We build inspection machines to order for grid operators. One of them wants a robot that travels along the overhead ground wire of a transmission line and scans the corridor below, so that crews need not walk it.

1. The wire is steel, 12 mm across, with repair sleeves up to 20 mm.
2. Fittings leave the top of the wire free to roll on. They hang up to 80 mm below it and are up to 200 mm long. The robot must pass them alone and never lose its hold.
3. It climbs slopes of 25 degrees, follows line angles of 15 degrees at towers and travels at 4 km/h.
4. It carries up to 9 kg. The usual set weighs 4.5 kg:
   - laser scanner, 85 mm across and 144 long, four M5 on a 40 mm square, axis along the wire
   - navigation unit, 142 x 152 x 51 mm, four M4 on 130 x 140
   - recorder, 120 x 110 x 40 mm, four M4 on 106 x 60
   - two satellite antennas, 89 mm across, four M4 on a 60 mm circle, at least 1 m apart.
5. With 9 kg aboard it weighs no more than 60 kg.
6. It travels in a crate of 1,400 x 520 x 750 mm inside.
7. It works four hours on a 48 V battery that a crew can change in the field.
8. It works in rain. The wire can carry induced voltage, so the robot must stay bonded to it.
9. After a stop or a power failure it stays put on a 25 degree slope. A crew with a tow line and hand tools must be able to tow it and take it off.
10. We need 12 a year. It is a premium product: a robot stranded on a line costs more than good parts.
11. Our shop does milling, turning and sheet work. Moulds and castings don't pay at this number, and our tumbler takes nothing over 300 mm long.

**Design reasoning**

**What the wire asks**

1. *Load cases.* At the limit of 60 kg, a 25 degree slope pulls with 60 x 9.81 x sin 25 = 249 N and leaves 533 N square to the wire. Wheels held down by weight alone would need a friction of 249 / 533 = 0.47, too much for a wet wire. So rollers press up from below. At 250 N under each of two wheels the average need falls to 249 / 1,033 = 0.24.

**Passing a fitting without letting go**

2. *Two arms that slide.* Each arm has a driven wheel on the wire and rollers under it. One arm grips while the other lowers its rollers. With fixed arms, the gripping wheel would have to pull the whole robot uphill: 249 N x 0.046 m = 11.5 N m, against 6.7 rated. With sliding arms that wheel only stands on its brake, and the slide does the moving. The arms go from 730 to 250 mm apart, so a full step is 480 mm. An ultrasonic sensor on each head sees a fitting up to 1 m ahead, and spring leaves with switches on the roller brackets feel it at a crawl.

3. *One screw for both arms.* Two slide motors would add weight and could disagree. A 12 mm ball screw with right and left hand halves, lead 5, draws both arms equally. Its 60 W motor gives 0.11 N m x 14 x 0.75, which is 1,300 N through the screw at 0.9, or 650 N an arm. I rate it at 500, against 249.

4. *Beam.* An aluminium section 80 wide and 45 high carries a pair of size 15 rails for each carriage, with the screw in a channel between them. Two blocks a rail take the tilting moment of the wheel's pull.

**Gripping a wire that changes size**

5. *Screw plus springs.* A rigid clamp would jam on a sleeve, since wheel and roller grooves are forced about 9.2 mm further apart there. So a screw lifts a collar, and two die springs carry the roller bracket on it. They give 216 N at first touch and 62 N/mm. Rolling at up to 400 N uses 3 of the 13 mm of float, and the sleeve fits in the other 10.

6. *Press drive.* 50 W gives 0.08 N m x 21 x 0.75, or 870 N through a Tr12 x 3 screw at 0.33. A standing wheel is gripped with 800 N. As 870 leaves little for a drier thread, the motor may briefly peak at 1,000. Even with no weight on it, a wheel gripped with 800 N needs a friction of only 249 / 800 = 0.31. At that efficiency the screw locks itself, so it needs no brake.

7. *Column.* The press screw runs inside a 35 x 40 x 4 box tube, and tongues reach its nut through slots. The column stands 85 mm behind the wire, clear of fittings. Press and weight bend it with (800 + 530) N x 0.085 m = 113 N m, or 28 MPa on the slotted section. The slope's pull also bends it along the line and twists it by 21 N m, and the slots' ends take the worst of both. I estimate 115 to 150 MPa there in a step and up to 240 in an emergency stop, still to be tested, so they get full radii. 6061-T6 yields at about 240, too little for what keeps the robot from falling, so the column is of 7075-T6, at about 500 for the same weight. It is anodised, since this alloy stands rain less well.

**Rolling and turning**

8. *Wheels.* The tread is 92 mm across at its root, so 4 km/h is 231 rpm: 6,000 rpm through 26:1. Two 200 W motors give 2 x 6.7 / 0.046 = 291 N against 249. Each brake holds 0.8 x 26 = 20.8 N m against 11.5. Acetal flanges keep the wire in. The polyurethane tread is conductive, and a brush on the shaft and an earth core in the wheel's lead complete the bond to the wire.

9. *Arm turn.* Each arm turns 20 degrees on a 20 mm shaft, with a stop at 21. The wheel runs 33 mm from the pivot, so the slope's pull turns the arm with 249 x 0.033 = 8.2 N m. A 36:1 worm gives 12, and its lead angle of 4.5 degrees holds without a brake.

**Weight below, instruments in the clear**

10. *Case.* A sheet-metal case of 482 x 350 x 170 mm hangs under the beam, between tube guards with four handles. A case that shifts for balance would need another axis and drive, so this one is fixed; the price is in the check. The 9 kg battery slides out to the rear once the rear panel's four screws, its plug and two thumb screws are undone. Vents and fans face the ground.

11. *Scanning set.* The scanner stands beyond the right end, 420 mm under the wire, with the navigation unit above it. Booms from the beam's ends put the antennas 1,160 mm apart.

12. *Cables.* An energy chain on its side feeds each arm with four leads, whose plugs are all unlike. No lead passes through the lid. Only the left antenna's lead has to be moved aside to slide it out.

13. *Stop and rescue.* The stop button cuts the brakes' release and the drives' torque. A 3 mm key lifts the wheel and slide brakes. With the arms apart and straight, it also winds the press, at 7 turns a millimetre. Lowering the rollers 33 mm frees the wire.

**Making twelve a year**

- Milled 6061: head, arm base, knuckle, carriages, housings and end plates. Bearing seats that share a piece and an axis are bored in one set-up; dowels line up the two ends of the ball screw.
- Beam: extruded through a die of its own, since its undercut channel is awkward to mill; the rail seats are then skimmed.
- Column: milled from 7075-T6 bar, as box tube of it is hard to buy; a contractor wire-cuts the inside.
- Sheet: 5052 for the case, laser-cut. Side panels are bent. Lid, floor, shelf and side panels have their edges broken on the router, as the tumbler can't take them.
- Turned: wheel hub, bearing tube and acetal parts. The 42CrMo4 shafts and worm are hardened and ground.
- Guards: bent stainless tube, welded.
- Bought: motors, screws, rails, bearings, worm wheels, chains, battery, drives and instruments.

**Assembly and service**

1. Join the end plates by the bars, then add the floor with its electronics, the battery, side panels and guards.
2. Fit the rails and hangers to the beam, bolt it to the case, and add screw, blocks and slide motor.
3. Add the carriages with their pivots and chains.
4. Build each arm upward: base, column, press screw, collar, springs, bracket, head and wheel.
5. Add the scanning set and antennas, lay the cables, and slide the lid in from the front.

**Check against the brief**

- *Wire and sleeves:* the grip fits both, as a sleeve takes 9.2 of the 10 mm of float left. The springs reach about 970 N on a sleeve. Whether the wheels can climb its ends isn't shown: the buyer must give their shape, and the pull they take must be worked out against the drives' peak.
- *Fittings, depth:* met for fittings up to 20 mm wide beside the wire's middle and 32 at its underside. The open rollers' rims lie 98 mm under the wire, or 94 with the bracket fully rocked. Wider fittings would touch the wheel, so the line's own must be measured.
- *Fittings, length:* met on gentle slopes, missed on steep ones. The roller bracket is 150 mm long over its guards, so a 200 mm fitting takes a 350 mm step. I estimate the centre of mass at 78 mm right of the middle and 325 under the wire with full payload. With the scanner uphill, the open left wheel would then lose its share of weight beyond about 13 degrees. The fallback is to roll past with the arms apart, on one wheel at 11.5 N m of its 13 peak. That must be tested, and so must the sensing of fittings. To step at 25 degrees too, the arms must start 2 x (78 + 325 x tan 25) / 0.8 + 350 = 924 mm apart, not 730, which leaves the open wheel a tenth of the weight. The beam grows by 194 mm and about 1.5 kg, and each boom must be 50 mm shorter to fit the crate. The model doesn't have this longer beam, which holds up its release. Rails, ball screw and chains must grow with it. The outer end switch needs a new place, since it would stand 8 mm into the navigation unit, and that unit's lead and the left antenna's need new ways round the beam's ends.
- *25 degrees:* not shown yet. Rated torque gives 291 N against 249. Rolling drag must stay under the 42 N between them, which is to be tested; beyond that the wheels need larger motors. Wet grip is open too: with the scanner uphill, the left wheel carries only 99 N of weight, and at 400 N of grip needs a friction of 125 / 499 = 0.25.
- *15 degree line angles:* the arms turn 20; passage to be tested.
- *4 km/h:* within rated power even up 25 degrees if drag stays under 42 N, at 324 W against 277 plus drag. This speed takes all of the motors' 6,000 rpm, so whether they reach that on a low battery is to be tested. Down 25 degrees the slope feeds back up to 249 N x 1.11 m/s = 277 W. A 200 W braking resistor would hold the robot to 2.9 km/h there, so it has a 300 W one. That rating counts on the fans' air; how hot the case gets on a long descent is to be tested, and it may need more cooling.
- *Payload and antennas:* the mounts fit and the antennas stand 1,160 mm apart. The 9 kg is to be proof-loaded.
- *60 kg:* to be weighed. The estimate is 45.5 + 9 = 54.5 kg, or 56 with the longer beam.
- *Crate:* met, at about 1,260 x 461 x 671 mm with cable loops, and 1,260 + 194 - 2 x 50 = 1,354 mm long with the longer beam.
- *Four hours:* to be tested. 48 V x 25 Ah allows 300 W on average, of which computers, radio, fans and instruments take about 50. Climbing 25 degrees at full speed takes another 277 before losses, so the energy for the buyer's line must be worked out first. The pack changes with one hex key.
- *Rain and bonding:* to be tested. The beam's slot is open and only drains.
- *Staying put and rescue:* the brakes and screws hold; the tread's grip on a wet wire is to be tested. Winding a press down takes about 230 turns, so a hand brace with a long 3 mm bit travels in the crate; a cordless driver is quicker. By hand, at a turn a second, a press takes about four minutes.
- *Cost:* not costed.

design.py (build123d, millimetres) builds the pieces and their assembly, and ends with product, the parts list, where each made piece names the folder of its shop programs. Its other words: bodies: what moves as one, the first standing still; joins: how the copies of a body hold; joints: a tree, each at 0 in the pose drawn; stops: copies that meet at the end of a range; loops: pins that close a linkage; couples: gears, screws, belts and cables; followers: pushed along until they touch; springs: their two ends; cables: drawn only; order: each copy with the way it comes from, and how far; show: about six seconds of the product at work; stands: false if it is held, hung or bolted down; mounted: what a wall, door or bench holds; carries: the load of its use; yearly: how many are made in a year; spec: the ratings, loads, sizes and flows of such a product; drives: what moves each axis; tools: tool points with their payload. Part 1 of 5:

FILE: design.py
"""Two-armed inspection robot that rolls along an overhead ground wire and scans the line corridor."""

import math
from collections import defaultdict
from contextlib import contextmanager
from functools import cache

from build123d import *


def grid(a, b, u=0, v=0):
    """Four points, a and b to each side of (u, v)."""
    return [(u + i * a, v + k * b) for i, k in ((1, 1), (-1, 1), (-1, -1), (1, -1))]


def polar(r, angle):
    return r * math.cos(math.radians(angle)), r * math.sin(math.radians(angle))


def ring(d, count, start=0):
    return [polar(d / 2, start + 360 * k / count) for k in range(count)]


# ---------------------------------------------------------------- sizes

# Axes
ARM_X, AXLE_Z = 365, 597
COLUMN_Y, PIVOT_Y = 85, 33
BEAM_Y, BEAM_Z = -30, 243
CASE_X, CASE_Z = 54, 101
SLIDE_TRAVEL, TURN_RANGE, PRESS_TRAVEL = 240, 21, 100
SLIDE_OVERRUN, PRESS_OVERRUN, PRESS_SQUEEZE, FLOAT_TRAVEL, ROCK_RANGE = 1, 1, 12, 13, 5
PRESS_STOPS = (-PRESS_TRAVEL - PRESS_OVERRUN, PRESS_SQUEEZE + PRESS_OVERRUN)
WIRE_D, WIRE_ENDS, SLEEVE_D, SLEEVE_ENDS = 12, (-700, 640), 20, (440, 515)

# Fasteners and fits
PITCH = {2.5: 0.45, 3: 0.5, 4: 0.7, 5: 0.8, 6: 1, 8: 1.25, 12: 1.5, 16: 1.5, 22: 1}
FINE_PITCH = 1  # of the M8 switches
CLEAR = {2.5: 2.9, 3: 3.4, 4: 4.5, 5: 5.5, 6: 6.6}
CAP_HEAD = {2.5: 4.5, 3: 5.5, 4: 7, 5: 8.5, 6: 10}
COUNTERBORE = {3: 6, 4: 8, 5: 9.5, 6: 11}
BUTTON_HEAD = {3: (5.7, 1.65), 4: (7.6, 2.2), 5: (9.5, 2.75)}
HEX_KEY = {2.5: 2, 3: 2.5, 4: 3, 5: 4, 6: 5}
BEARINGS = {"608": (8, 22, 7), "6004": (20, 42, 12), "708": (8, 22, 7), "71901": (12, 24, 6), "NA4904": (20, 37, 17), "NKIB5904": (20, 37, 25)}
OUTER_RINGS = {"NKIB5904": 23}  # where the outer ring is narrower than the inner one
LEAD_IN, DRILL_POINT, DOWEL_D = 0.5, 140, 4
DOWEL_SLOT = 5  # length of the slot that the second dowel of a pair stands in
SLIP, SHRINK = 0.01, 0.045  # on the radius of a shaft
TAPE_T, TAPE_SQUEEZED = 2, 1.3  # closed-cell foam
BARREL_D, BARREL_L, BARREL_NUT = 8, 30, (13, 4)  # inductive switches to IEC 60947-5-2
HAND_KEY, HAND_RECESS, BLANKED_HOLE = (3, 4), (8, 2), 5.5  # the hexagon socket in each motor's tail, and the hole of a blanking plug
BRAKE_RELEASES = {"Wheel motor": (14, 0), "Slide motor": (8, 0)}  # the screw that lifts a spring brake by hand

# Round connectors: M8, M12 and M16 to IEC 61076-2, M17 for the wheels and the battery, TNC for the antennas
PLUGS = {8: (9.6, 6, 22, 1), 11: (15, 6, 20, 0.9), 12: (15, 7, 36, 1), 16: (19, 7, 40, 0.75), 17: (21, 8, 44, 1)}  # nut diameter, length of thread, length beyond the socket, pitch
ELBOWS = {12: (19, 26), 16: (22, 28), 17: (22, 34)}  # of the angled plugs: height and length of the tail
# Thread and insert of each kind. An insert is drawn as two of its pins, which enter no socket of another kind
CONNECTORS = {"M8": (8, ring(3, 2)), "M12": (12, ring(4, 2)), "M12 switches": (12, ring(7, 2)), "M16 turn": (16, ring(5, 2)), "M16 press": (16, ring(8, 2)), "M16 slide": (16, ring(11, 2)),
              "M17": (17, ring(9, 2)), "TNC": (11, [(0, 0)])}
CONTACT_D, CONTACT_L = 1, 4

# Wheel; z runs along the axle, toward the cap
WHEEL_R, TREAD_R, GROOVE_R, FLANK, TREAD_HALF = 74, 46, 8, 37, 16
CORE_R, LIP_R, LIP_Z, BELL_R = 38, 42, 6, 27  # hollow hub
BOSS_R, INNER_BOSS_R, HUB_FACE = 31, 29, 30
FLANGE_W, FLANGE_WEB, DISH_FLOOR, POCKET_R, RIB_W, RIBS = 17, 5, 11, 52, 9, 6
FLANGE_SCREWS, INNER_FLANGE_SCREWS = ring(75, RIBS, 30), ring(67, RIBS, 30)
FLANGE_HOLES = [polar(44, 120 + side * 11) for side in (-1, 1)]
CAP_R, CAP_T, CAP_SCREWS = 34, 3, ring(34, 2, 90)
WASHER_R, WASHER_T, WASHER_SCREWS, WASHER_THREAD, WASHER_DRAW = 13, 4, ring(12, 3, 60), 13, 0.3
WHEEL_BEARINGS, CIRCLIP_Z, SEAL_Z, SHAFT_END, BRUSH_Z = (-11, -29), 1.2, 4, -31, -14
WHEEL_SEAT, WHEEL_BOSS_R, WHEEL_BOSS_FLANGE, WHEEL_BOSS_SCREWS = (1, 23), 15, (26.5, 16), ring(41, 6)  # the flange's radius and where it starts
WHEEL_KEY = (6, 18, 12)  # width, length, middle
TUBE_R, TUBE_SEAT_R, TUBE_NOSE, TUBE_WALL, TUBE_END = 25, 24, 11, (-32, -36), -87
WHEEL_MOTOR_SCREWS, WHEEL_MOTOR_BORE = ring(31, 4, 45), 50.5
TREAD_SQUEEZE = 0.3  # under the robot's weight
WIRE_Z = AXLE_Z - TREAD_R - WIRE_D / 2 + TREAD_SQUEEZE

# Head and column
HEAD_HALF, HEAD_DROP, HEAD_SOCKET, HEAD_CHAMFER, HEAD_SUNK = 28, 51, 24, 6, 4
RANGE_SIZE, RANGE_Z, RANGE_SCREWS, RANGE_FOOT = (36, 20, 11), -22, ring(26, 2), 5  # the sensor that looks along the wire
COVER_L, COVER_END, COVER_SCREWS, COVER_SUNK, COVER_PLUG, COVER_SLOT = 66, 2, grid(21, 21), 32, 22, 19
COLUMN_W, COLUMN_D, COLUMN_WALL, COLUMN_R, COLUMN_Z, COLUMN_L = 35, 40, 4, 5, 330, 236
SLOT_W, GREASE_HOLE = 9, (10, 179)
FOOT_SCREW_Z, HEAD_SCREW_Z, COLUMN_SCREW_Y = 345, 555, (-11, 11)
RAIL_Y, RAIL_MIDDLE = -7, 452
MGN12 = dict(width=12, height=8, length=186, pitch=25, holes=7, block=(27, 34.7, 13), screws=(10, 7.5), thread=3.5, gap=3)
MGN15 = dict(width=15, height=10, length=391, pitch=40, holes=10, block=(32, 42, 16), screws=(12.5, 10), thread=4, gap=4)
RAIL_HOLE, RAIL_HEAD_DEPTH = 3.5, 4.5  # the catalogue's 6 x 4.5 x 3.5, in both sizes
PLUG_FLANGE, PLUG_DEPTH, PLUG_BEARINGS, PLUG_DIMPLE = 4, 30, (-19, -26), 2

# Press
PRESS_LEAD, PRESS_SCREW_D, PRESS_NUT = 3, 12, (24, 30, 28)
MOTOR_SCREWS, MOTOR_PILOT, PRESS_MOTOR_BORE = ring(26, 4, 45), 21, 41  # face of the 32 mm gearboxes
COUPLING_R, COUPLING_HUB, COUPLING_JAW, COUPLING_PLAY, COUPLING_Z = 10, 10, 9, 1, 334
COLLAR_Z, COLLAR_H, COLLAR_WALL, COLLAR_FRONT, COLLAR_CHEEK = 461, 70, 6, (-34, -26.5), 8
COLLAR_BACK, BACK_HALF, BACK_T = 27, 20, 4  # the flag for the end switches
COLLAR_IN = COLUMN_W / 2 + MGN12["block"][2]
CHEEK_SCREWS, CHEEK_SCREW_HOLE = [(-COLLAR_IN - COLLAR_WALL / 2, z) for z in (4, 35, 66)], 3.8  # one cheek floats onto its blocks
TONGUE_W, TONGUE_Z, TONGUE_SCREWS = 8, (14, 42), [(0, 20), (0, 36)]
SLOT_ENDS = [COLLAR_Z - COLUMN_Z + edge + stop for edge, stop in zip(TONGUE_Z, PRESS_STOPS)]
TONGUE_NOSE = 6  # so much of the front tongue is rounded like the rear one, to land in the slot's ends
SWITCH_X, SWITCH_SIZE, SWITCH_SPOT = 9.5, (8, 24, 6), 8  # a flat switch senses so far from its screw
SWITCH_Z = {-1: COLLAR_Z + TONGUE_Z[0] - PRESS_TRAVEL + SWITCH_SPOT, 1: COLLAR_Z + TONGUE_Z[1] + PRESS_SQUEEZE - SWITCH_SPOT}  # the flag's edges meet the spots at the ends of the stroke
COLLAR_BLOCKS = (COLLAR_H / 4, 3 * COLLAR_H / 4)  # two a rail, for the moment of the press's force
BLOCK_SCREWS = [p for z in COLLAR_BLOCKS for p in grid(*MGN12["screws"], RAIL_Y, z)]
FORK_HALF, FORK_T, FORK_TIP, FORK_LOW, FORK_STEP = 14, 14, -107, 10, -59
BLADE_T, BLADE_CAP, SLIDE_TAPE = 6, 4, (6, 31, 0.5)
SHOE_W, SHOE_H, SHOE_PLAY, ROCK_PIN = 10, 14, 0.06, (6, 45)
SPRINGS, SPRING_SEAT, SPRING_FLOOR = [(0, -11.5), (0, 11.5)], 16.5, 5
SPRING_D, SPRING_BORE, SPRING_FREE, SPRING_FITTED, SPRING_RATE = 15.8, 9.4, 44, 40.5, 30.9  # ISO 10243, for a 16 hole
GRIP_FORCE = 800  # newtons
GRIP_STROKE = round(GRIP_FORCE / (len(SPRINGS) * SPRING_RATE) - (SPRING_FREE - SPRING_FITTED), 1)
ROLLER_X, ROLLER_R, ROLLER_RIM, ROLLER_HALF, ROLLER_GROOVE, ROLLER_FLANK = 42, 20, 22, 12, 6.3, 35
ROLLER_Z = WIRE_Z - WIRE_D / 2 - ROLLER_R
SPRING_Z = COLLAR_Z + SPRING_FLOOR
ROCK_Z = SPRING_Z + SPRING_FITTED + ROCK_PIN[0] / 2 + 1
BRACKET_X, BRACKET_Y, BRACKET_TOP, BRACKET_FOOT, BRACKET_WEB, BRACKET_LEG, EAR_R = 61, 22, -4, -57, 9, 6, 15
BRACKET_BOSS, BRACKET_CEILING, BRACKET_CROWN = (12.5, -33.5), -29, (12, 17, 2)
BRACKET_RECESS = 8  # the triangle in each side opens into a spring's pocket
WINDOW_HALF, WINDOW_W, SPRING_SWAY = 16.4, BLADE_T + 2 * SLIDE_TAPE[2] + 0.1, 2.25
SPRING_SEAT_DEPTH, SPRING_GATE = 2, 9  # the gate opens the springs' seats into the window, and leaves a land of 1
ROLLER_CAP_T, ROLLER_CAP_SPIGOT, ROLLER_CAP_SCREWS = 3, BRACKET_Y - ROLLER_HALF - 0.2, ring(23, 4)
GUARD_SLOPE, GUARD_ROOT, GUARD_T, GUARD_ENDS = 13, -11, 0.6, (-60, 24)
GUARD_SCREWS, FEELER_AT = grid(17.25, 7.5, 0, 11.5), (13, -48)

# Arm base and pivot
BASE_Z, BASE_HALF, BASE_H, BASE_LIP, BASE_WALL = 358, (23.5, 26), 113, 12, 6
NOSE_HALF, NOSE_TIP, NOSE_Z, WASHER_SUNK = 18, -85, (-40, 0), 7.7
PIVOT_CAP, PIVOT_CAP_SEAT = (30, 4, 1), 3.5  # diameter, height and wall; it stands proud, so that rain runs off
BASE_COVER_T, BASE_COVER_SCREWS, BASE_PLUG_Z, BASE_SLOT, DRAIN_D = 2, grid(18, 20.5), -101, 17, 7
BOX_Z, BOX_SIZE, BOX_PORT, BOX_SCREWS, BOX_PORTS = -40, (36, 76, 14), 7, ring(24, 2), [(x, y) for y in (27, 9, -27) for x in (-9, 9)] + [(0, -9)]
KNUCKLE_HALF, KNUCKLE_TOP, KNUCKLE_DROP, KNUCKLE_TIP, KNUCKLE_LIP, KNUCKLE_R = 22, 10, 67, -55, 4, 12
KNUCKLE_SCREWS, KNUCKLE_DOWELS, HOUSING_SCREWS = grid(10, 8, 0, -39), [(-17, -39), (17, -39)], ring(46, 4, 45)
STOP_PIN, STOP_R, STOP_SLOT = (6, 16), 24, (6.4, 7)
PIVOT_Z, PIVOT_L, PIVOT_D, PIVOT_COLLAR = 237, 113, 20, 3
PIVOT_KEY, WORM_KEY, SPACER_T = (6, 25, 97), (6, 12, -12.5), 6
HOLDER_R, HOLDER_T, HOLDER_SCREWS, MAGNET = 13, 5, ring(14, 2, 90), (6, 2)
WORM_MODULE, WORM_TEETH, WORM_R, WORM_HALF, WORM_PLAY = 1.5, 36, 9.5, 12, 0.12
WORM_LEAD = math.pi * WORM_MODULE
WORM_WHEEL_R, WORM_WHEEL_W, WORM_WHEEL_HUB = WORM_TEETH * WORM_MODULE / 2, 12, (14, 10)
WORM_Y, WORM_Z, WORM_BEARINGS, WORM_SET_SCREW = WORM_WHEEL_R + WORM_R, -15, (-31, 28), 24
HOUSING_X, HOUSING_Y, HOUSING_H, HOUSING_WALL, HOUSING_COVER_T, HOUSING_ROOM = 34, (-34, 62), 30, 5, 3, 30.5
HOUSING_COVER_SCREWS, SENSOR_SCREWS, SENSOR_LEAD, WEEP_HOLE = grid(29, 43, 0, 14), ring(33, 2), (22, -26.5), (0, -26)
GEAR_ROOM = (WORM_BEARINGS[0] + 7, WORM_BEARINGS[1], 8, WORM_Y + 10)
LEAD_NOTCH, BUSH_FLANGE, BUSH_SQUEEZE = (6, 7), 1.5, 0.7  # open to the cover, so that the sensor's lead is laid in with its plug on
HAND_HOLE, HAND_HOLE_D = (0, COLUMN_Y - PIVOT_Y), 4.5  # a key's way up to the press motor's tail
MOTOR_PLATE_T, MOTOR_PLATE_SCREWS = 4, [(0, -20), (0, 20)]

# Beam and slide
BEAM_ENDS, BEAM_HALF, BEAM_H, BEAM_FLOOR, BEAM_SEAT, BEAM_LIP, BEAM_SLOT = (-378, 406), 40, 45, 5, 38, 2.5, 12
BEAM_RAILS, SCREW_Z, BALL_LEAD = (-21, 21), 19, 5
RAIL_DATUM, DATUM_H = BEAM_RAILS[1] + MGN15["width"] / 2, 2  # the shoulder that the rear rails lie against
BEAM_MIDDLE, RAIL_GAP = sum(BEAM_ENDS) / 2, 1
RAIL_PLACES = [(BEAM_MIDDLE + side * (MGN15["length"] + RAIL_GAP) / 2, y) for y in BEAM_RAILS for side in (-1, 1)]  # a pair for each carriage; no block crosses the gap
BEAM_END_SCREWS, BEAM_DOWELS, DOWEL_SUNK = grid(34, 13), [(-27.5, -14), (27.5, -14)], 6
BEAM_DRAINS = [(-238, 0), (345, 0)] + [(x, y) for x in (BEAM_ENDS[0] + 5, BEAM_ENDS[1] - 5) for y in (-20, 20)]
CARRIAGE_X, CARRIAGE_HALF, CARRIAGE_T, CARRIAGE_SKIRT = (-74, 29), 41, 9, 17
SCRAPER_T, SCRAPER_GAP, SCRAPER_SCREWS = 2, 0.5, [(y, -CARRIAGE_T / 2) for y in (-36, -12, 12, 36)]
CARRIAGE_BLOCKS = (-52.5, -10)  # two a rail, for the moment of the wheel's pull and the weight on a slope
CARRIAGE_Z = BEAM_Z + BEAM_SEAT + MGN15["block"][2] + CARRIAGE_T
CARRIAGE_SCREWS = [p for x in CARRIAGE_BLOCKS for y in BEAM_RAILS for p in grid(*reversed(MGN15["screws"]), x, y)]
NUT_X, NUT_HANGER_T, NUT_D, NUT_FLANGE, NUT_SCREWS, NECK_HALF, NECK_SCREWS = -70, 26, 22, 8, ring(29, 2), 4.3, (4.5, 21.5)
NUT_OUT, NUT_IN = ARM_X + NUT_X + NUT_HANGER_T, ARM_X + NUT_X - SLIDE_TRAVEL  # where the nut hanger's faces stand at the ends of the stroke
NUT_HALF, OUTER_SWITCH, STOP_SCREW = 22, (NUT_OUT, 18), (6, 12)
BEAM_STOPS = [(side * x, y) for side in (1, -1) for x, y in ((NUT_OUT + SLIDE_OVERRUN + STOP_SCREW[0] / 2, -18), (NUT_IN - NUT_FLANGE - SLIDE_OVERRUN - STOP_SCREW[0] / 2, -14))]
GEAR_MODULE, GEAR_TEETH, GEAR_W, GEAR_HUB, GEAR_Z, GEAR_PLAY = 1, 36, 8, 4, 7, 0.08
GEAR_SPAN, JOURNAL_END, GEAR_KEY = GEAR_MODULE * GEAR_TEETH, GEAR_Z + GEAR_HUB + GEAR_W - 0.2, (2, 8, 13)
GEAR_CASE_T, GEAR_CASE_WALL, GEAR_LOBE_R, GEAR_COVER_T, END_BLOCK_T = 24, 9, 24, 5, 12
END_NECK_HALF, END_NECK_L, END_FLUTE, END_FLUTES = 26, 22, (4.5, 2.5), (-8, 15)  # a flute's radius and depth
THRUST_BOSS, THRUST_L, THRUST_CAP_T, THRUST_SCREWS = (20, 13.5), 7, 4, grid(15.5, 8.5)

# Energy chains: they lie on their sides above the lid, the moving run in front
CHAIN_PITCH, CHAIN_BEND, CHAIN_LINKS, CHAIN_OUTSIDE, CHAIN_INSIDE = 25, 30, {1: 13, -1: 15}, (20, 36.5), (15, 30)
CHAIN_Z, CHAIN_FOOT, CHAIN_END_L, CHAIN_SCREWS = 222, 13.5, 28, [(-20, -8), (-20, 8)]
CHAIN_SPAN = sum(CHAIN_PITCH * math.sin(math.radians(turn)) for turn in range(0, 180, CHAIN_BEND))
CHAIN_Y = PIVOT_Y + HOUSING_Y[1] + CHAIN_FOOT
CHAIN_FIXED = {1: 2, -1: 1}  # straight links at the fixed end, with the arms apart
POST_T, POST_FOOT, POST_SCREWS = 8, 10, (122, 152)
LEADS = {"wheel": (9, 9.7), "sensors": (5, 1.9), "press": (6, -4.4), "turn": (6, -11.2)}  # diameter and lane in the chain
LEAD_PLUGS = {"wheel": "M17", "sensors": "M12", "press": "M16 press", "turn": "M16 turn", "slide": "M16 slide", "switches": "M12 switches"}

# Antennas
ANTENNA_X, ANTENNA_R, ANTENNA_H, ANTENNA_SCREWS = 580, 44.5, 18, ring(60, 4)
BOOM_R, BOOM_WALL, BOOM_L, BOOM_RISE = 10, 1.5, {1: 173, -1: 206}, 6
SOCKET_L, SOCKET_FLANGE, SOCKET_SCREWS = 24, 4, ring(32, 4)[:3]
CLAMP_X, CLAMP_T, CLAMP_HALF, CLAMP_H, CLAMP_DROP, CLAMP_SCREW, CLAMP_SLIT = 29, 7, 16.5, 16, 13, 13, 1.5
STAND_POSTS, STAND_POST_R, STAND_POST_L, STAND_PLATE_T = grid(25, 25), 4, 86, 4

# Case
CASE_HALF, CASE_W, CASE_H, CASE_R, SKIN = 229, 350, 170, 14, 2
SPIGOT, BEZEL, RIM, WEB = 14, 12, 18, (18, 22)
CASE_IN, SEAM_Y, SEAM_GAP, FLOOR_T = CASE_HALF - SPIGOT, 140, 0.6, 3
BAR_W, BAR_T, BARS = 24, 12, grid(136, 77)
END_TAPE_W, SEAM_TAPE_W, SEAM_TAPE_Y, LID_LIFT = 4, 10, SEAM_Y - BARS[0][0], 5
LID_SCREWS = [(x, y) for x in (-105, 0, 105) for y in (-131, 131)]  # a driver reaches them between the chains
PANEL_SCREW_Y, PANEL_SCREW_Z, PANEL_SCREW_HOLE, DOME_HOLES = 152, 8, 4.2, ring(128, 4)
EDGE_SCREW_Y = (-115, -48, 48, 115)  # they hold the ends of lid and floor down on the foam, and stand outside it
EDGE_SCREWS = [(side * (CASE_IN + PANEL_SCREW_Z), y) for side in (-1, 1) for y in EDGE_SCREW_Y]
BUTTON_AT, PORTS, RESET_AT, PANEL_HOLE = (-136, 30), [(135, 45), (135, -40)], (110, 5), 22.3
SOCKET_NOSE = 16
SOCKETS = {"wheel": (138, -5), "turn": (106, 42), "press": (106, 14), "sensors": (106, -14)}  # toward the rear and up, on both end plates
SLIDE_SOCKETS = {"slide": (68, 46), "switches": (-45, 46)}  # on the left end plate
HANGER_W, HANGER_STEP, HANGER_SCREW_X = 46, 30, {-1: (-35, -19), 1: (-10, 6)}
WING_HALF, WING_T, HANGER_BOLTS = 55, 9, ring(94, 2, 90)  # the bolts stand clear of the beam
HANGER_H, HANGER_X = BEAM_Z - CASE_Z - CASE_H / 2, CASE_HALF + BEZEL / 2
TUBE_D, TUBE_T, TUBE_BEND, FRAME_OUT, FRAME_GAP = 16, 1.5, 24, 14, 0.4
FRAME_HALF = ((CASE_W + TUBE_D) / 2, (CASE_H + TUBE_D) / 2)
HANDLE_HALF, HANDLE_OUT, HANDLE_ROOT = 59, 54, 3
LUG_REACH, LUG_T, LUG_W, LUG_TAB, LUG_SCREWS = 17, 10, 20, 2.5, [(-5.5, -BEZEL / 2), (5.5, -BEZEL / 2)]
LUGS = [(side * (FRAME_HALF[0] - LUG_REACH), -13, 90 - side * 90) for side in (1, -1)] + [(u, LUG_REACH - FRAME_HALF[1], -90) for u in (-90, 90)]

# Inside the case
BATTERY_AT, BATTERY_SIZE, BATTERY_LUGS, BATTERY_LUG, BATTERY_SOCKET = (20, 20), (260, 150, 90), (120, 88), (9, 9.8), (-80, 60)
RUNNER_T, RUNNER_HALF, RUNNER_SIDES, RUNNER_LIP, RUNNER_SCREWS, CATCH = 12.5, 98, (-9, 15), 3.5, ring(100, 2, 90), (8, 10)
FANS, FAN_SCREWS, VENTS, VENT_SCREWS, GRILLE_T = [(-168, -50), (-168, 50)], grid(35.75, 35.75), [(185, -55), (185, 55)], grid(25, 25), 4
RESISTOR_V, RESISTOR_SIZE, RESISTOR_SCREWS = -10, (170, 60, 40), grid(75, 22)
CONTACTOR_AT, CONTACTOR_SCREWS, TILT_AT, TILT_SCREWS = (20, -92), ring(52, 2), (185, 0), ring(36, 2, 90)
PILLARS, PILLAR_R, PILLAR_L = grid(175, 110), 6, 105
SHELF_HALF, SHELF_T = (188, 122), 3
DRIVES, DRIVE_SCREWS = [(52 * k, 64) for k in range(-3, 4)], ring(64, 2, 90)
COMPUTER_AT, COMPUTER_SCREWS = (103, -40), grid(60, 45)
CONVERTER_AT, CONVERTER_SCREWS, RADIO_AT, RADIO_SCREWS = (-105, -88), ring(100, 2), (-5, -88), ring(60, 2)
BOARD_AT, BOARD_SIZE, BOARD_T, BOARD_SCREWS, STANDOFF_L = (-85, -17), (190, 70), 1.6, [(x, y) for x in (-90, 12, 90) for y in (-30, 30)], 10
BOARD_PLUGS = {"battery": (-80, -11), "main switch": (-80, 11), "converter": (-50, -26), "contactor": (-27, 9), "stop button": (-22, -27), "reset button": (-1, -27),
               "contactor coil": (27, -27), "24 V": (43, -27), "release": (55, -27), "brake resistor": (73, -27), **{f"drive {k + 4}": (24 * k, 26) for k in range(-3, 4)}, "computer": (64, -16)}

# Scanning set
PAYLOAD_PILLARS, PAYLOAD_PILLAR_R, PAYLOAD_PILLAR_L, PAYLOAD_T, PAYLOAD_EDGE = grid(70, 55), 7, 50, 8, -124
PAYLOAD_X = CASE_X + CASE_IN + WEB[1] + PAYLOAD_PILLAR_L
RECORDER_SIZE, RECORDER_SCREWS, RECORDER_PLUGS, RECORDER_SOCKET = (120, 110, 40), grid(53, 30), (-40, 0, 40), (-63, -10)  # the sockets clear the guard
SCANNER_RISE, SCANNER_R, SCANNER_BASE, SCANNER_L, SCANNER_SCREWS = 24, 42.5, 54, 144, grid(20, 20)
SCANNER_RING, SCANNER_RING_SCREWS, SEAM = 14, (40, 160, 280), 0.6
SCANNER_WINDOW, SCANNER_PANE, SCANNER_SCOOP = (-8, 22, 68, 102), (-35, -33), 9
MOUNT_HALF, MOUNT_L, MOUNT_WALL, MOUNT_SCREWS, MOUNT_GLAND, MOUNT_EARTH = 45, 44, 6, grid(38, 38), (-14, 25), (20, 10)
NAV_SHELF_T, NAV_SHELF_SCREWS = 5, grid(11, 11, 0, 19)
NAV_SIZE, NAV_AT, NAV_SCREWS = (142, 152, 51), (95, -48), grid(65, 70)
NAV_LID, NAV_SOCKETS, NAV_SOCKET_Z, UNIT_NOSE = 9, {-40: "TNC", -5: "M12", 30: "TNC"}, 26, 11
STAY_T, STAY_PLATE_SCREWS, STAY_NAV_SCREWS = 3, [(0, 10), (0, 45)], [(31, 40), (150, 40)]


# ---------------------------------------------------------------- features

WAYS = {"+X": (1, 0, 0), "-X": (-1, 0, 0), "+Y": (0, 1, 0), "-Y": (0, -1, 0), "+Z": (0, 0, 1), "-Z": (0, 0, -1)}
CUT = Mode.SUBTRACT


def frame(origin, z="+Z", x="+X"):
    return Location(Plane(origin, x_dir=WAYS[x], z_dir=WAYS[z]))


def spots(way, level, points=((0, 0),)):
    """Places on the face that looks toward way; points are (y, z), (x, z) or (x, y)."""
    lay = {"X": lambda u, v: (level, u, v), "Y": lambda u, v: (u, level, v), "Z": lambda u, v: (u, v, level)}[way[1]]
    return [frame(lay(u, v), way, "+Y" if way[1] == "X" else "+X") for u, v in points]


def pair(u, v):
    return [(-u, v), (u, v)]


def moved(points, u, v):
    return [(a + u, b + v) for a, b in points]


def outline(corners):
    """A sketch through corners (u, v); a third number rounds the corner or, if negative, chamfers it."""
    points, breaks = [Vector(*c[:2]) for c in corners], []
    for k, corner in enumerate(corners):
        p, size = points[k], corner[2] if len(corner) > 2 else 0
        a, b = (points[k - 1] - p).normalized(), (points[(k + 1) % len(points)] - p).normalized()
        half = math.radians(a.get_angle(b)) / 2
        reach = size / math.tan(half) if size > 0 else -size
        crown = p + (a + b).normalized() * (size / math.sin(half) - size) if size > 0 else None
        breaks.append((p + a * reach, crown, p + b * reach))
    edges = []
    for (start, crown, end), (following, _, _) in zip(breaks, breaks[1:] + breaks[:1]):
        if crown is not None:
            edges.append(Edge.make_three_point_arc(start, crown, end))
        elif (end - start).length > 1e-6:
            edges.append(Edge.make_line(start, end))
        if (following - end).length > 1e-6:
            edges.append(Edge.make_line(end, following))
    return Face(Wire(edges))


def symmetric(half):
    """The outline whose right half is given, from the bottom up."""
    return outline([*half, *((-c[0], *c[1:]) for c in reversed(half))])


def rectangle(u0, u1, v0, v1, corner=0):
    return outline([(u0, v0, corner), (u1, v0, corner), (u1, v1, corner), (u0, v1, corner)])


def centred(a, b, corner=0, u=0, v=0):
    return rectangle(u - a, u + a, v - b, v + b, corner)


def disc(r, u=0, v=0):
    return Face(Wire.make_circle(r, Plane((u, v, 0))))


def slab(sketch, axis, start, end, mode=Mode.ADD):
    """Extrudes a sketch along an axis; it is drawn in (y, z), (x, z) or (x, y)."""
    plane = {"X": Plane.YZ.offset(start), "Y": Plane.XZ.offset(-start), "Z": Plane.XY.offset(start)}[axis]
    extrude(plane * sketch, end - start, dir=WAYS["+" + axis], mode=mode)


def turned(profile, mode=Mode.ADD):
    revolve(Plane.XZ * outline(profile), Axis.Z, mode=mode)


def sunk(places, wall):
    """Cuts a round hole whose wall runs through (radius, depth) at each place."""
    ends = [(0, 0), *wall] + ([(0, wall[-1][1])] if wall[-1][0] else [])
    tool = Solid.revolve(Plane.XZ * outline([(r, -depth) for r, depth in ends]), 360, Axis.Z)
    add([tool.moved(place) for place in places], mode=CUT)


def drilled(places, d, depth):
    sunk(places, [(d / 2, 0), (d / 2, depth)])


def seat(places, d, depth):
    sunk(places, [(d / 2 + LEAD_IN, 0), (d / 2, LEAD_IN), (d / 2, depth)])


def tapped(places, d, depth):
    """A blind thread; the core drill goes three pitches further."""
    core, end = (d - PITCH[d]) / 2, depth + 3 * PITCH[d]
    sunk(places, [(d / 2, 0), (d / 2, depth), (core, depth), (core, end), (0, end + core / math.tan(math.radians(DRILL_POINT / 2)))])


def counterbored(places, d, head, depth, hole=None):
    r = (hole or CLEAR[d]) / 2
    sunk(places, [(COUNTERBORE[d] / 2, 0), (COUNTERBORE[d] / 2, head), (r, head), (r, depth)])


def countersunk(places, d, depth):
    """For ISO 10642 heads, 2.24 d across."""
    sunk(places, [(1.12 * d, 0), (CLEAR[d] / 2, 1.12 * d - CLEAR[d] / 2), (CLEAR[d] / 2, depth)])


def dowel_seats(dowels, start, end):
    """For two dowels in a row along x: a hole that locates on the first, and a slot that takes only the angle from the second."""
    hole, slot = dowels
    drilled(spots("-Z", start, [hole]), DOWEL_D, end - start)
    slab(centred(DOWEL_SLOT / 2, DOWEL_D / 2, DOWEL_D / 2, *slot), "Z", start, end, CUT)


KEY_DEPTH = {2: (1.2, 1), 4: (2.5, 1.8), 5: (3, 2.3), 6: (3.5, 2.8)}  # DIN 6885: in the shaft, in the hub


def keyseat(key, r):
    width, length, middle = key
    slab(centred(width / 2, length / 2, width / 2, 0, middle), "X", r - KEY_DEPTH[width][0], r + 1, CUT)


def keyway(width, r, start, end):
    slab(rectangle(0, r + KEY_DEPTH[width][1], -width / 2, width / 2), "Z", start, end, CUT)


def involute(module, teeth, play):
    """The section of a gear of 20 degrees pressure angle, with a tooth on +x."""
    pitch_r, pressure = module * teeth / 2, math.radians(20)
    base, root, tip = pitch_r * math.cos(pressure), pitch_r - 1.25 * module, pitch_r + module
    spread = lambda angle: math.tan(angle) - angle
    half = lambda r: math.degrees(math.pi / 2 / teeth - play / 2 / pitch_r + spread(pressure) - spread(math.acos(min(base / r, 1))))
    edges, step = [], 360 / teeth
    for k in range(teeth):
        at = lambda r, side, k=k: polar(r, k * step + side * half(r))
        edges += [Edge.make_three_point_arc(at(root, -1), at(pitch_r, -1), at(tip, -1)), Edge.make_three_point_arc(at(tip, -1), at(tip, 0), at(tip, 1)),
                  Edge.make_three_point_arc(at(tip, 1), at(pitch_r, 1), at(root, 1)), Edge.make_line(at(root, 1), at(root, -1, k + 1))]
    return Face(Wire(edges))


def sleeve(inner, outer, start, end, edge=LEAD_IN):
    """The profile of a ring or, with no bore, a rod, with its edges broken."""
    bore = -edge if inner else 0
    return [(inner, start, bore), (outer, start, -edge), (outer, end, -edge), (inner, end, bore)]


def rail_holes(rail):
    return [rail["pitch"] * (k - (rail["holes"] - 1) / 2) for k in range(rail["holes"])]


# ---------------------------------------------------------------- wheel and head

VEE_R = TREAD_R - GROOVE_R * (1 / math.cos(math.radians(FLANK)) - 1)
TREAD_EDGE = round(VEE_R + TREAD_HALF * math.tan(math.radians(FLANK)))
HUB = [(WASHER_R + 0.5, WHEEL_SEAT[1], -LEAD_IN), (WHEEL_BOSS_FLANGE[0], WHEEL_SEAT[1]), (WHEEL_BOSS_FLANGE[0], WHEEL_BOSS_FLANGE[1] + LEAD_IN), (BELL_R, WHEEL_BOSS_FLANGE[1]),
       (BELL_R, -TREAD_HALF - FLANGE_WEB, -LEAD_IN), (INNER_BOSS_R - 0.05, -TREAD_HALF - FLANGE_WEB, -LEAD_IN), (INNER_BOSS_R - 0.05, -TREAD_HALF), (CORE_R - 0.05, -TREAD_HALF, -LEAD_IN),
       (CORE_R - 0.05, LIP_Z), (LIP_R - 0.05, LIP_Z, -LEAD_IN), (LIP_R - 0.05, TREAD_HALF, -LEAD_IN), (BOSS_R - 0.05, TREAD_HALF), (BOSS_R - 0.05, HUB_FACE, -LEAD_IN), (WASHER_R + 0.5, HUB_FACE, -LEAD_IN)]
TREAD = [(CORE_R, -TREAD_HALF, -LEAD_IN), (TREAD_EDGE, -TREAD_HALF), (VEE_R, 0, GROOVE_R), (TREAD_EDGE, TREAD_HALF), (LIP_R, TREAD_HALF, -LEAD_IN), (LIP_R, LIP_Z), (CORE_R, LIP_Z, -LEAD_IN)]
WHEEL_BOSS = [(10, WHEEL_SEAT[0], -LEAD_IN), (13.5, WHEEL_SEAT[0]), (WHEEL_BOSS_R, WHEEL_SEAT[0] + 1.5), (WHEEL_BOSS_R, WHEEL_BOSS_FLANGE[1]), (WHEEL_BOSS_FLANGE[0] - SLIP, WHEEL_BOSS_FLANGE[1], -LEAD_IN),
              (WHEEL_BOSS_FLANGE[0] - SLIP, WHEEL_SEAT[1], -LEAD_IN), (10, WHEEL_SEAT[1], -LEAD_IN)]
SHAFT_TIP, SHAFT_BORE = WHEEL_SEAT[1] - WASHER_DRAW, SHAFT_END + 19
WHEEL_SHAFT = [(6, SHAFT_END, -LEAD_IN), (10, SHAFT_END, -LEAD_IN), (10, WHEEL_BEARINGS[1] + 12), (12.5, WHEEL_BEARINGS[1] + 12, -0.3), (12.5, WHEEL_BEARINGS[0], -0.3), (10, WHEEL_BEARINGS[0]),
               (10, WHEEL_SEAT[0]), (10 - SLIP, WHEEL_SEAT[0]), (10 - SLIP, SHAFT_TIP, -LEAD_IN), (0, SHAFT_TIP), (0, SHAFT_BORE), (6, SHAFT_BORE)]
TUBE_SHOULDER = HEAD_HALF - COLUMN_Y
BEARING_TUBE = [(21.3, TUBE_END, -LEAD_IN), (TUBE_SEAT_R + SHRINK, TUBE_END, -LEAD_IN), (TUBE_SEAT_R + SHRINK, TUBE_SHOULDER), (TUBE_R, TUBE_SHOULDER), (TUBE_R, TUBE_NOSE, -LEAD_IN),
                (21, TUBE_NOSE, -LEAD_IN), (21, WHEEL_BEARINGS[1]), (19.5, WHEEL_BEARINGS[1]), (19.5, TUBE_WALL[0]), (11, TUBE_WALL[0]), (11, TUBE_WALL[1], -LEAD_IN), (21.3, TUBE_WALL[1])]
CIRCLIP_GROOVE = (22.25, CIRCLIP_Z, CIRCLIP_Z + 1.85)  # DIN 472, 42
END_WASHER = sleeve(0, WASHER_R, 0, WASHER_T)


@cache
def make_wheel_hub():
    with BuildPart() as hub:
        turned(HUB)
        tapped(spots("+Z", TREAD_HALF, FLANGE_SCREWS), 4, 6)
        tapped(spots("-Z", -TREAD_HALF, INNER_FLANGE_SCREWS), 4, 6)
        countersunk(spots("+Z", HUB_FACE, WHEEL_BOSS_SCREWS), 5, HUB_FACE - WHEEL_SEAT[1])
        drilled(spots("+Z", HUB_FACE, CAP_SCREWS), 3, HUB_FACE - WHEEL_SEAT[1])
    return hub.part


@cache
def make_wheel_boss():
    with BuildPart() as boss:
        turned(WHEEL_BOSS)
        keyway(WHEEL_KEY[0], 10, *WHEEL_SEAT)
        drilled(spots("+Z", WHEEL_SEAT[1], WHEEL_BOSS_SCREWS), 5, WHEEL_SEAT[1] - WHEEL_BOSS_FLANGE[1])
    return boss.part


@cache
def make_tread():
    with BuildPart() as tread:
        turned(TREAD)
    return tread.part


def flange_section(bore):
    return [(bore, 0, -LEAD_IN), (TREAD_EDGE, 0), (WHEEL_R - 5, DISH_FLOOR, 3), (WHEEL_R, FLANGE_W - 4.5, 1.5), (WHEEL_R, FLANGE_W, 2), (WHEEL_R - 10, FLANGE_W, 4), (TREAD_EDGE, DISH_FLOOR, 3), (bore, DISH_FLOOR)]


def flange(bore, holes):
    with BuildPart() as part:
        turned(flange_section(bore))
        with BuildSketch(Plane.XY.offset(FLANGE_WEB)) as pockets:
            Circle(POCKET_R)
            with PolarLocations(POCKET_R, RIBS):
                Rectangle(2 * (POCKET_R - bore + 1), RIB_W, mode=CUT)
            fillet([v for v in pockets.vertices() if math.hypot(v.X, v.Y) > POCKET_R - 1], 3.5)
        extrude(amount=DISH_FLOOR - FLANGE_WEB, mode=CUT)
        drilled(spots("+Z", FLANGE_WEB, holes), CLEAR[4], FLANGE_WEB)
        drilled(spots("+Z", FLANGE_WEB, FLANGE_HOLES), 5.2, FLANGE_WEB)
    return part.part


@cache
def make_wheel_flange():
    return flange(BOSS_R, FLANGE_SCREWS)


@cache
def make_inner_flange():
    return flange(INNER_BOSS_R, INNER_FLANGE_SCREWS)


@cache
def make_hub_cap():
    with BuildPart() as cap:
        slab(disc(CAP_R), "Z", 0, CAP_T)
        countersunk(spots("+Z", CAP_T, CAP_SCREWS), 3, CAP_T)
    return cap.part


@cache
def make_wheel_shaft():
    with BuildPart() as shaft:
        turned(WHEEL_SHAFT)
        keyseat(WHEEL_KEY, 10)
        keyway(4, 6, SHAFT_END, SHAFT_END + 16)
        tapped(spots("+Z", SHAFT_TIP, WASHER_SCREWS), 5, WASHER_THREAD)
    return shaft.part


@cache
def make_end_washer():
    with BuildPart() as washer:
        turned(END_WASHER)
        drilled(spots("+Z", WASHER_T, WASHER_SCREWS), CLEAR[5], WASHER_T)
    return washer.part


@cache
def make_bearing_tube():
    with BuildPart() as tube:
        turned(BEARING_TUBE)
        turned(sleeve(20, *CIRCLIP_GROOVE, 0), CUT)
        drilled(spots("+Z", TUBE_WALL[0], WHEEL_MOTOR_SCREWS), CLEAR[4], TUBE_WALL[0] - TUBE_WALL[1])
        drilled(spots("+X", TUBE_R, [(0, BRUSH_Z)]), 4, 5)
    return tube.part


def column_socket(mouth, floor):
    """Takes the column's end, with a lead-in."""
    section = lambda more: centred(COLUMN_W / 2 + 0.05 + more, COLUMN_D / 2 + 0.05 + more, COLUMN_R - 0.5 + more)
    slab(section(0), "Z", *sorted((mouth, floor)), CUT)
    loft([Pos(0, 0, mouth) * section(LEAD_IN), Pos(0, 0, mouth + math.copysign(LEAD_IN, floor - mouth)) * section(0)], ruled=True, mode=CUT)


def column_screws(half, z):
    """Two on each side."""
    return [s for way, level in (("+X", half), ("-X", -half)) for s in spots(way, level, [(y, z) for y in COLUMN_SCREW_Y])]


def range_seat(side):
    return frame((side * HEAD_HALF, 0, RANGE_Z), "+X" if side > 0 else "-X", "+Y")


@cache
def make_head_block():
    with BuildPart() as head:
        slab(symmetric([(HEAD_HALF, -HEAD_DROP, -2), (HEAD_HALF, HEAD_HALF, -HEAD_CHAMFER)]), "Y", -HEAD_HALF, HEAD_HALF)
        seat(spots("-Y", -HEAD_HALF), 2 * TUBE_SEAT_R, 2 * HEAD_HALF)
        seat(spots("+Y", HEAD_HALF), WHEEL_MOTOR_BORE, COLUMN_Y + HEAD_HALF + TUBE_END - LEAD_IN)
        column_socket(-HEAD_DROP, HEAD_SOCKET - HEAD_DROP)
        counterbored(column_screws(HEAD_HALF, HEAD_SCREW_Z - AXLE_Z), 4, HEAD_SUNK, HEAD_HALF - COLUMN_W / 2)
        tapped(spots("+Y", HEAD_HALF, COVER_SCREWS), 3, 8)
        tapped([range_seat(side) * s for side in (1, -1) for s in spots("+Z", 0, RANGE_SCREWS)], 3, 6)  # for either arm
    return head.part


@cache
def make_motor_cover():
    """It slides on over the motor's socket, which stands in the slot of its underside."""
    with BuildPart() as cover:
        slab(centred(HEAD_HALF, HEAD_HALF, -HEAD_CHAMFER), "Z", 0, COVER_L)
        seat(spots("-Z", 0), WHEEL_MOTOR_BORE, COVER_L - COVER_END)
        counterbored(spots("+Z", COVER_L, COVER_SCREWS), 3, COVER_SUNK, COVER_L)
        drilled(spots("+Z", COVER_L, [BRAKE_RELEASES["Wheel motor"]]), BLANKED_HOLE, COVER_END)
        slab(rectangle(-COVER_SLOT / 2, COVER_SLOT / 2, -COVER_SLOT, COVER_PLUG + COVER_SLOT / 2, COVER_SLOT / 2), "Y", 0, HEAD_HALF, CUT)
    return cover.part


# ---------------------------------------------------------------- column and press

ROLLER_VEE = ROLLER_R - ROLLER_GROOVE * (1 / math.cos(math.radians(ROLLER_FLANK)) - 1)
ROLLER_MOUTH = (ROLLER_RIM - ROLLER_VEE) / math.tan(math.radians(ROLLER_FLANK))
ROLLER = [(9, 7 - ROLLER_HALF), (11, 7 - ROLLER_HALF), (11, -ROLLER_HALF, -LEAD_IN), (ROLLER_RIM, -ROLLER_HALF, -1), (ROLLER_RIM, -ROLLER_MOUTH), (ROLLER_VEE, 0, ROLLER_GROOVE),
          (ROLLER_RIM, ROLLER_MOUTH), (ROLLER_RIM, ROLLER_HALF, -1), (11, ROLLER_HALF, -LEAD_IN), (11, ROLLER_HALF - 7), (9, ROLLER_HALF - 7)]
BLADE_TOP = ROCK_Z + SHOE_H / 2 + BLADE_CAP - COLLAR_Z
PLUG_SPACER = sleeve(9, 10.9, 0, PLUG_FLANGE - PLUG_BEARINGS[0] - BEARINGS["708"][2] - 0.1, 0.3)
ROLLER_CAP = [(4, -ROLLER_CAP_SPIGOT, -0.3), (6 - SLIP, -ROLLER_CAP_SPIGOT, -0.3), (6 - SLIP, 0), (EAR_R, 0), (EAR_R, ROLLER_CAP_T, -LEAD_IN), (0, ROLLER_CAP_T), (0, -1.5), (4, -1.5)]


def tongue_section():
    return rectangle(-TONGUE_W / 2, TONGUE_W / 2, *TONGUE_Z, TONGUE_W / 2)

@cache
def make_column():
    """The round ends of its slots are the press's stops."""
    with BuildPart() as column:
        slab(centred(COLUMN_W / 2, COLUMN_D / 2, COLUMN_R), "Z", 0, COLUMN_L)
        slab(centred(COLUMN_W / 2 - COLUMN_WALL, COLUMN_D / 2 - COLUMN_WALL, COLUMN_R - COLUMN_WALL), "Z", 0, COLUMN_L, CUT)
        slab(rectangle(-SLOT_W / 2, SLOT_W / 2, *SLOT_ENDS, SLOT_W / 2), "Y", -COLUMN_D / 2, COLUMN_D / 2, CUT)
        drilled(spots("+X", COLUMN_W / 2, [(RAIL_Y, RAIL_MIDDLE - COLUMN_Z + s) for s in rail_holes(MGN12)]), 3, COLUMN_W)
        drilled(spots("+X", COLUMN_W / 2, [(y, z - COLUMN_Z) for y in COLUMN_SCREW_Y for z in (FOOT_SCREW_Z, HEAD_SCREW_Z)]), 4, COLUMN_W)
        drilled(spots("+Y", COLUMN_D / 2, [(SWITCH_X, z - COLUMN_Z) for z in SWITCH_Z.values()]), 3, COLUMN_WALL)
        drilled(spots("+X", COLUMN_W / 2, [GREASE_HOLE]), 5.5, COLUMN_W)
    return column.part


@cache
def make_screw_plug():
    half = COLUMN_W / 2 - COLUMN_WALL - 0.2
    with BuildPart() as plug:
        slab(centred(COLUMN_W / 2, COLUMN_D / 2, COLUMN_R), "Z", 0, PLUG_FLANGE)
        slab(centred(half, COLUMN_D / 2 - COLUMN_WALL - 0.2, 2), "Z", -PLUG_DEPTH, 0)
        seat(spots("+Z", PLUG_FLANGE), BEARINGS["708"][1], PLUG_FLANGE - PLUG_BEARINGS[1])
        drilled(spots("+Z", PLUG_FLANGE), 19, PLUG_FLANGE + PLUG_DEPTH)
        drilled(column_screws(half, HEAD_SCREW_Z - COLUMN_Z - COLUMN_L), CLEAR[4], PLUG_DIMPLE)
    return plug.part


@cache
def make_plug_spacer():
    with BuildPart() as spacer:
        turned(PLUG_SPACER)
    return spacer.part


@cache
def make_press_collar():
    """The blade on its fork guides the roller bracket, whose shoe rides in the blade's slot."""
    outer, (face, inner), tip, half = COLLAR_IN + COLLAR_WALL, COLLAR_FRONT, -PRESS_NUT[1] / 2, (SHOE_W + SHOE_PLAY) / 2
    blade, slot_top, shoulder = (-COLUMN_Y - BLADE_T / 2, -COLUMN_Y + BLADE_T / 2), BLADE_TOP - BLADE_CAP, tip - TONGUE_NOSE
    with BuildPart() as collar:
        slab(outline([(outer, face, 2), (outer, COLLAR_CHEEK, 1), (COLLAR_IN, COLLAR_CHEEK), (COLLAR_IN, inner, 5.2), (TONGUE_W / 2, inner, 5.2), (TONGUE_W / 2, shoulder), (-TONGUE_W / 2, shoulder),
                      (-TONGUE_W / 2, inner, 5.2), (-outer, inner), (-outer, face, 2)]), "Z", 0, COLLAR_H)
        for start, end in ((0, TONGUE_Z[0]), (TONGUE_Z[1], COLLAR_H)):
            slab(rectangle(-15, 15, inner, tip), "Z", start, end, CUT)
        slab(tongue_section(), "Y", shoulder, tip)
        slab(symmetric([(FORK_HALF, FORK_TIP, 5), (FORK_HALF, face, 6.2), (FORK_HALF + 7, face), (FORK_HALF + 7, face + 1)]), "Z", 0, FORK_T)
        slab(rectangle(-FORK_HALF, FORK_HALF, FORK_TIP, FORK_STEP), "Z", FORK_LOW, FORK_T, CUT)
        slab(rectangle(-FORK_HALF, FORK_HALF, *blade, 2.5), "Z", FORK_LOW, BLADE_TOP)
        slab(rectangle(-half, half, slot_top - SHOE_H - FLOAT_TRAVEL, slot_top, half), "Y", *blade, CUT)
        drilled(spots("+Z", FORK_LOW, moved(SPRINGS, 0, -COLUMN_Y)), SPRING_SEAT, FORK_LOW - SPRING_FLOOR)
        counterbored(spots("+X", outer, BLOCK_SCREWS), 3, 3, COLLAR_WALL)
        drilled(spots("-Y", face, CHEEK_SCREWS), CHEEK_SCREW_HOLE, inner - face)
        drilled(spots("-Y", face, TONGUE_SCREWS), CLEAR[4], tip - face)
        drilled(spots("-Y", blade[0], TONGUE_SCREWS[:1]), CLEAR[6], BLADE_T)  # for the driver
    return collar.part


@cache
def make_collar_cheek():
    outer, inner = -COLLAR_IN - COLLAR_WALL, COLLAR_FRONT[1]
    with BuildPart() as cheek:
        slab(rectangle(outer, -COLLAR_IN, inner, COLLAR_CHEEK), "Z", 0, COLLAR_H)
        counterbored(spots("-X", outer, BLOCK_SCREWS), 3, 3, COLLAR_WALL)
        tapped(spots("-Y", inner, CHEEK_SCREWS), 3, 9.5)
    return cheek.part


@cache
def make_collar_back():
    reach = COLLAR_BACK - PRESS_NUT[1] / 2
    with BuildPart() as back:
        slab(rectangle(-BACK_HALF, BACK_HALF, *TONGUE_Z, 1), "Y", 0, BACK_T)
        slab(tongue_section(), "Y", -reach, 0)
        drilled(spots("+Y", BACK_T, TONGUE_SCREWS), CLEAR[4], BACK_T + reach)
    return back.part


@cache
def make_rocker_shoe():
    half = BLADE_T / 2 + SLIDE_TAPE[2]
    with BuildPart() as shoe:
        slab(centred(SHOE_W / 2, SHOE_H / 2, SHOE_W / 2), "Z", -half, half)
        drilled(spots("+Z", half), ROCK_PIN[0] + 0.1, 2 * half)
    return shoe.part


def guard_faces():
    """The bracket's two sloping ends; y runs up the slope."""
    return [Rot(0, 0, turn) * Pos(BRACKET_X, 0, GUARD_ROOT) * Rot(0, -GUARD_SLOPE, 0) * frame((0, 0, 0), "+X", "+Y") for turn in (0, 180)]


@cache
def make_roller_bracket():
    """It rocks on one pin, so that both rollers share the springs' force. Past its stop one roller takes it all, and blade and fork carry the moment."""
    (boss_x, boss_z), (crown_x, crown_y, crown_z), leg = BRACKET_BOSS, BRACKET_CROWN, BRACKET_X - BRACKET_LEG
    spring_top, shoulder = SPRING_Z + SPRING_FITTED - ROLLER_Z, BRACKET_X - (EAR_R - GUARD_ROOT) * math.tan(math.radians(GUARD_SLOPE))
    pocket_top = spring_top - SPRING_SEAT_DEPTH
    with BuildPart() as bracket:
        slab(symmetric([(boss_x + 3, boss_z, 3.2), (leg, BRACKET_FOOT), (BRACKET_X, BRACKET_FOOT), (BRACKET_X, GUARD_ROOT), (shoulder, EAR_R, 3), (ROLLER_X - 9, EAR_R, 12),
                        (ROLLER_X - 20, BRACKET_TOP, 3.2)]), "Y", -BRACKET_Y, BRACKET_Y)
        slab(symmetric([(crown_x + 4, BRACKET_TOP - 1), (crown_x + 4, BRACKET_TOP), (crown_x, BRACKET_TOP, 3.2), (crown_x, crown_z, 1)]), "Y", -crown_y, crown_y)
        for side in (-1, 1):
            for start, end in ((-BRACKET_Y, -BRACKET_WEB / 2), (BRACKET_WEB / 2, BRACKET_Y)):
                slab(rectangle(side * boss_x, side * leg, BRACKET_FOOT - 10, BRACKET_CEILING, 3.2), "Y", start, end, CUT)
            slab(rectangle(side * (ROLLER_X - ROLLER_RIM - 2), side * (BRACKET_X + 10), -ROLLER_HALF - 0.5, ROLLER_HALF + 0.5, 4.2), "Z", -ROLLER_RIM - 2, EAR_R, CUT)
            slab(outline([(-7.5, -30.5, 1.7), (7.5, -30.5, 1.7), (0, -13, 1.7)]), "Y", side * BRACKET_Y, side * (BRACKET_Y - BRACKET_RECESS), CUT)
            ears = "+Y" if side > 0 else "-Y"
            seat(spots(ears, side * BRACKET_Y, ring(2 * ROLLER_X, 2)), 12, BRACKET_Y - ROLLER_HALF)
            drilled(spots(ears, side * BRACKET_Y, [p for x in (-ROLLER_X, ROLLER_X) for p in moved(ROLLER_CAP_SCREWS, x, 0)]), 2.5, BRACKET_Y - ROLLER_HALF)
            drilled(spots("+X" if side > 0 else "-X", side * BRACKET_X, [FEELER_AT]), BARREL_D, BRACKET_LEG)
        slab(centred(WINDOW_HALF, WINDOW_W / 2, WINDOW_W / 2), "Z", BRACKET_FOOT, crown_z, CUT)
        for _, y in SPRINGS:
            slab(centred(SPRING_SEAT / 2 + SPRING_SWAY, SPRING_SEAT / 2, SPRING_SEAT / 2, 0, y), "Z", boss_z, pocket_top, CUT)
        drilled(spots("-Z", pocket_top, SPRINGS), SPRING_SEAT, SPRING_SEAT_DEPTH)
        for sway, top in ((SPRING_SWAY, pocket_top), (0, spring_top)):
            slab(centred(SPRING_GATE / 2 + sway, SPRINGS[1][1]), "Z", boss_z, top, CUT)
        drilled(spots("+Y", BRACKET_Y, [(0, ROCK_Z - ROLLER_Z)]), ROCK_PIN[0], 2 * BRACKET_Y)
        tapped([face * s for face in guard_faces() for s in spots("+Z", 0, GUARD_SCREWS)], 3, 6.5)
    return bracket.part


@cache
def make_roller():
    with BuildPart() as roller:
        turned(ROLLER)
    return roller.part


@cache
def make_roller_cap():
    with BuildPart() as cap:
        turned(ROLLER_CAP)
        drilled(spots("+Z", ROLLER_CAP_T, ROLLER_CAP_SCREWS), CLEAR[2.5], ROLLER_CAP_T)
    return cap.part


@cache
def make_guard_plate():
    """A spring leaf: a fitting that meets it bends it toward the switch in the bracket's leg, whose nut stops it."""
    notch = ROLLER_HALF + 0.8
    with BuildPart() as plate:
        slab(symmetric([(BRACKET_Y, GUARD_ENDS[0], 2), (BRACKET_Y, GUARD_ENDS[1], 2), (notch, GUARD_ENDS[1], 1), (notch, -4, 1)]), "Z", 0, GUARD_T)
        drilled(spots("+Z", GUARD_T, GUARD_SCREWS), CLEAR[3], GUARD_T)
    return plate.part


# ---------------------------------------------------------------- arm base and pivot

PIVOT_END = WORM_Z - WORM_WHEEL_W / 2 + WASHER_DRAW + CARRIAGE_Z - KNUCKLE_DROP - PIVOT_Z
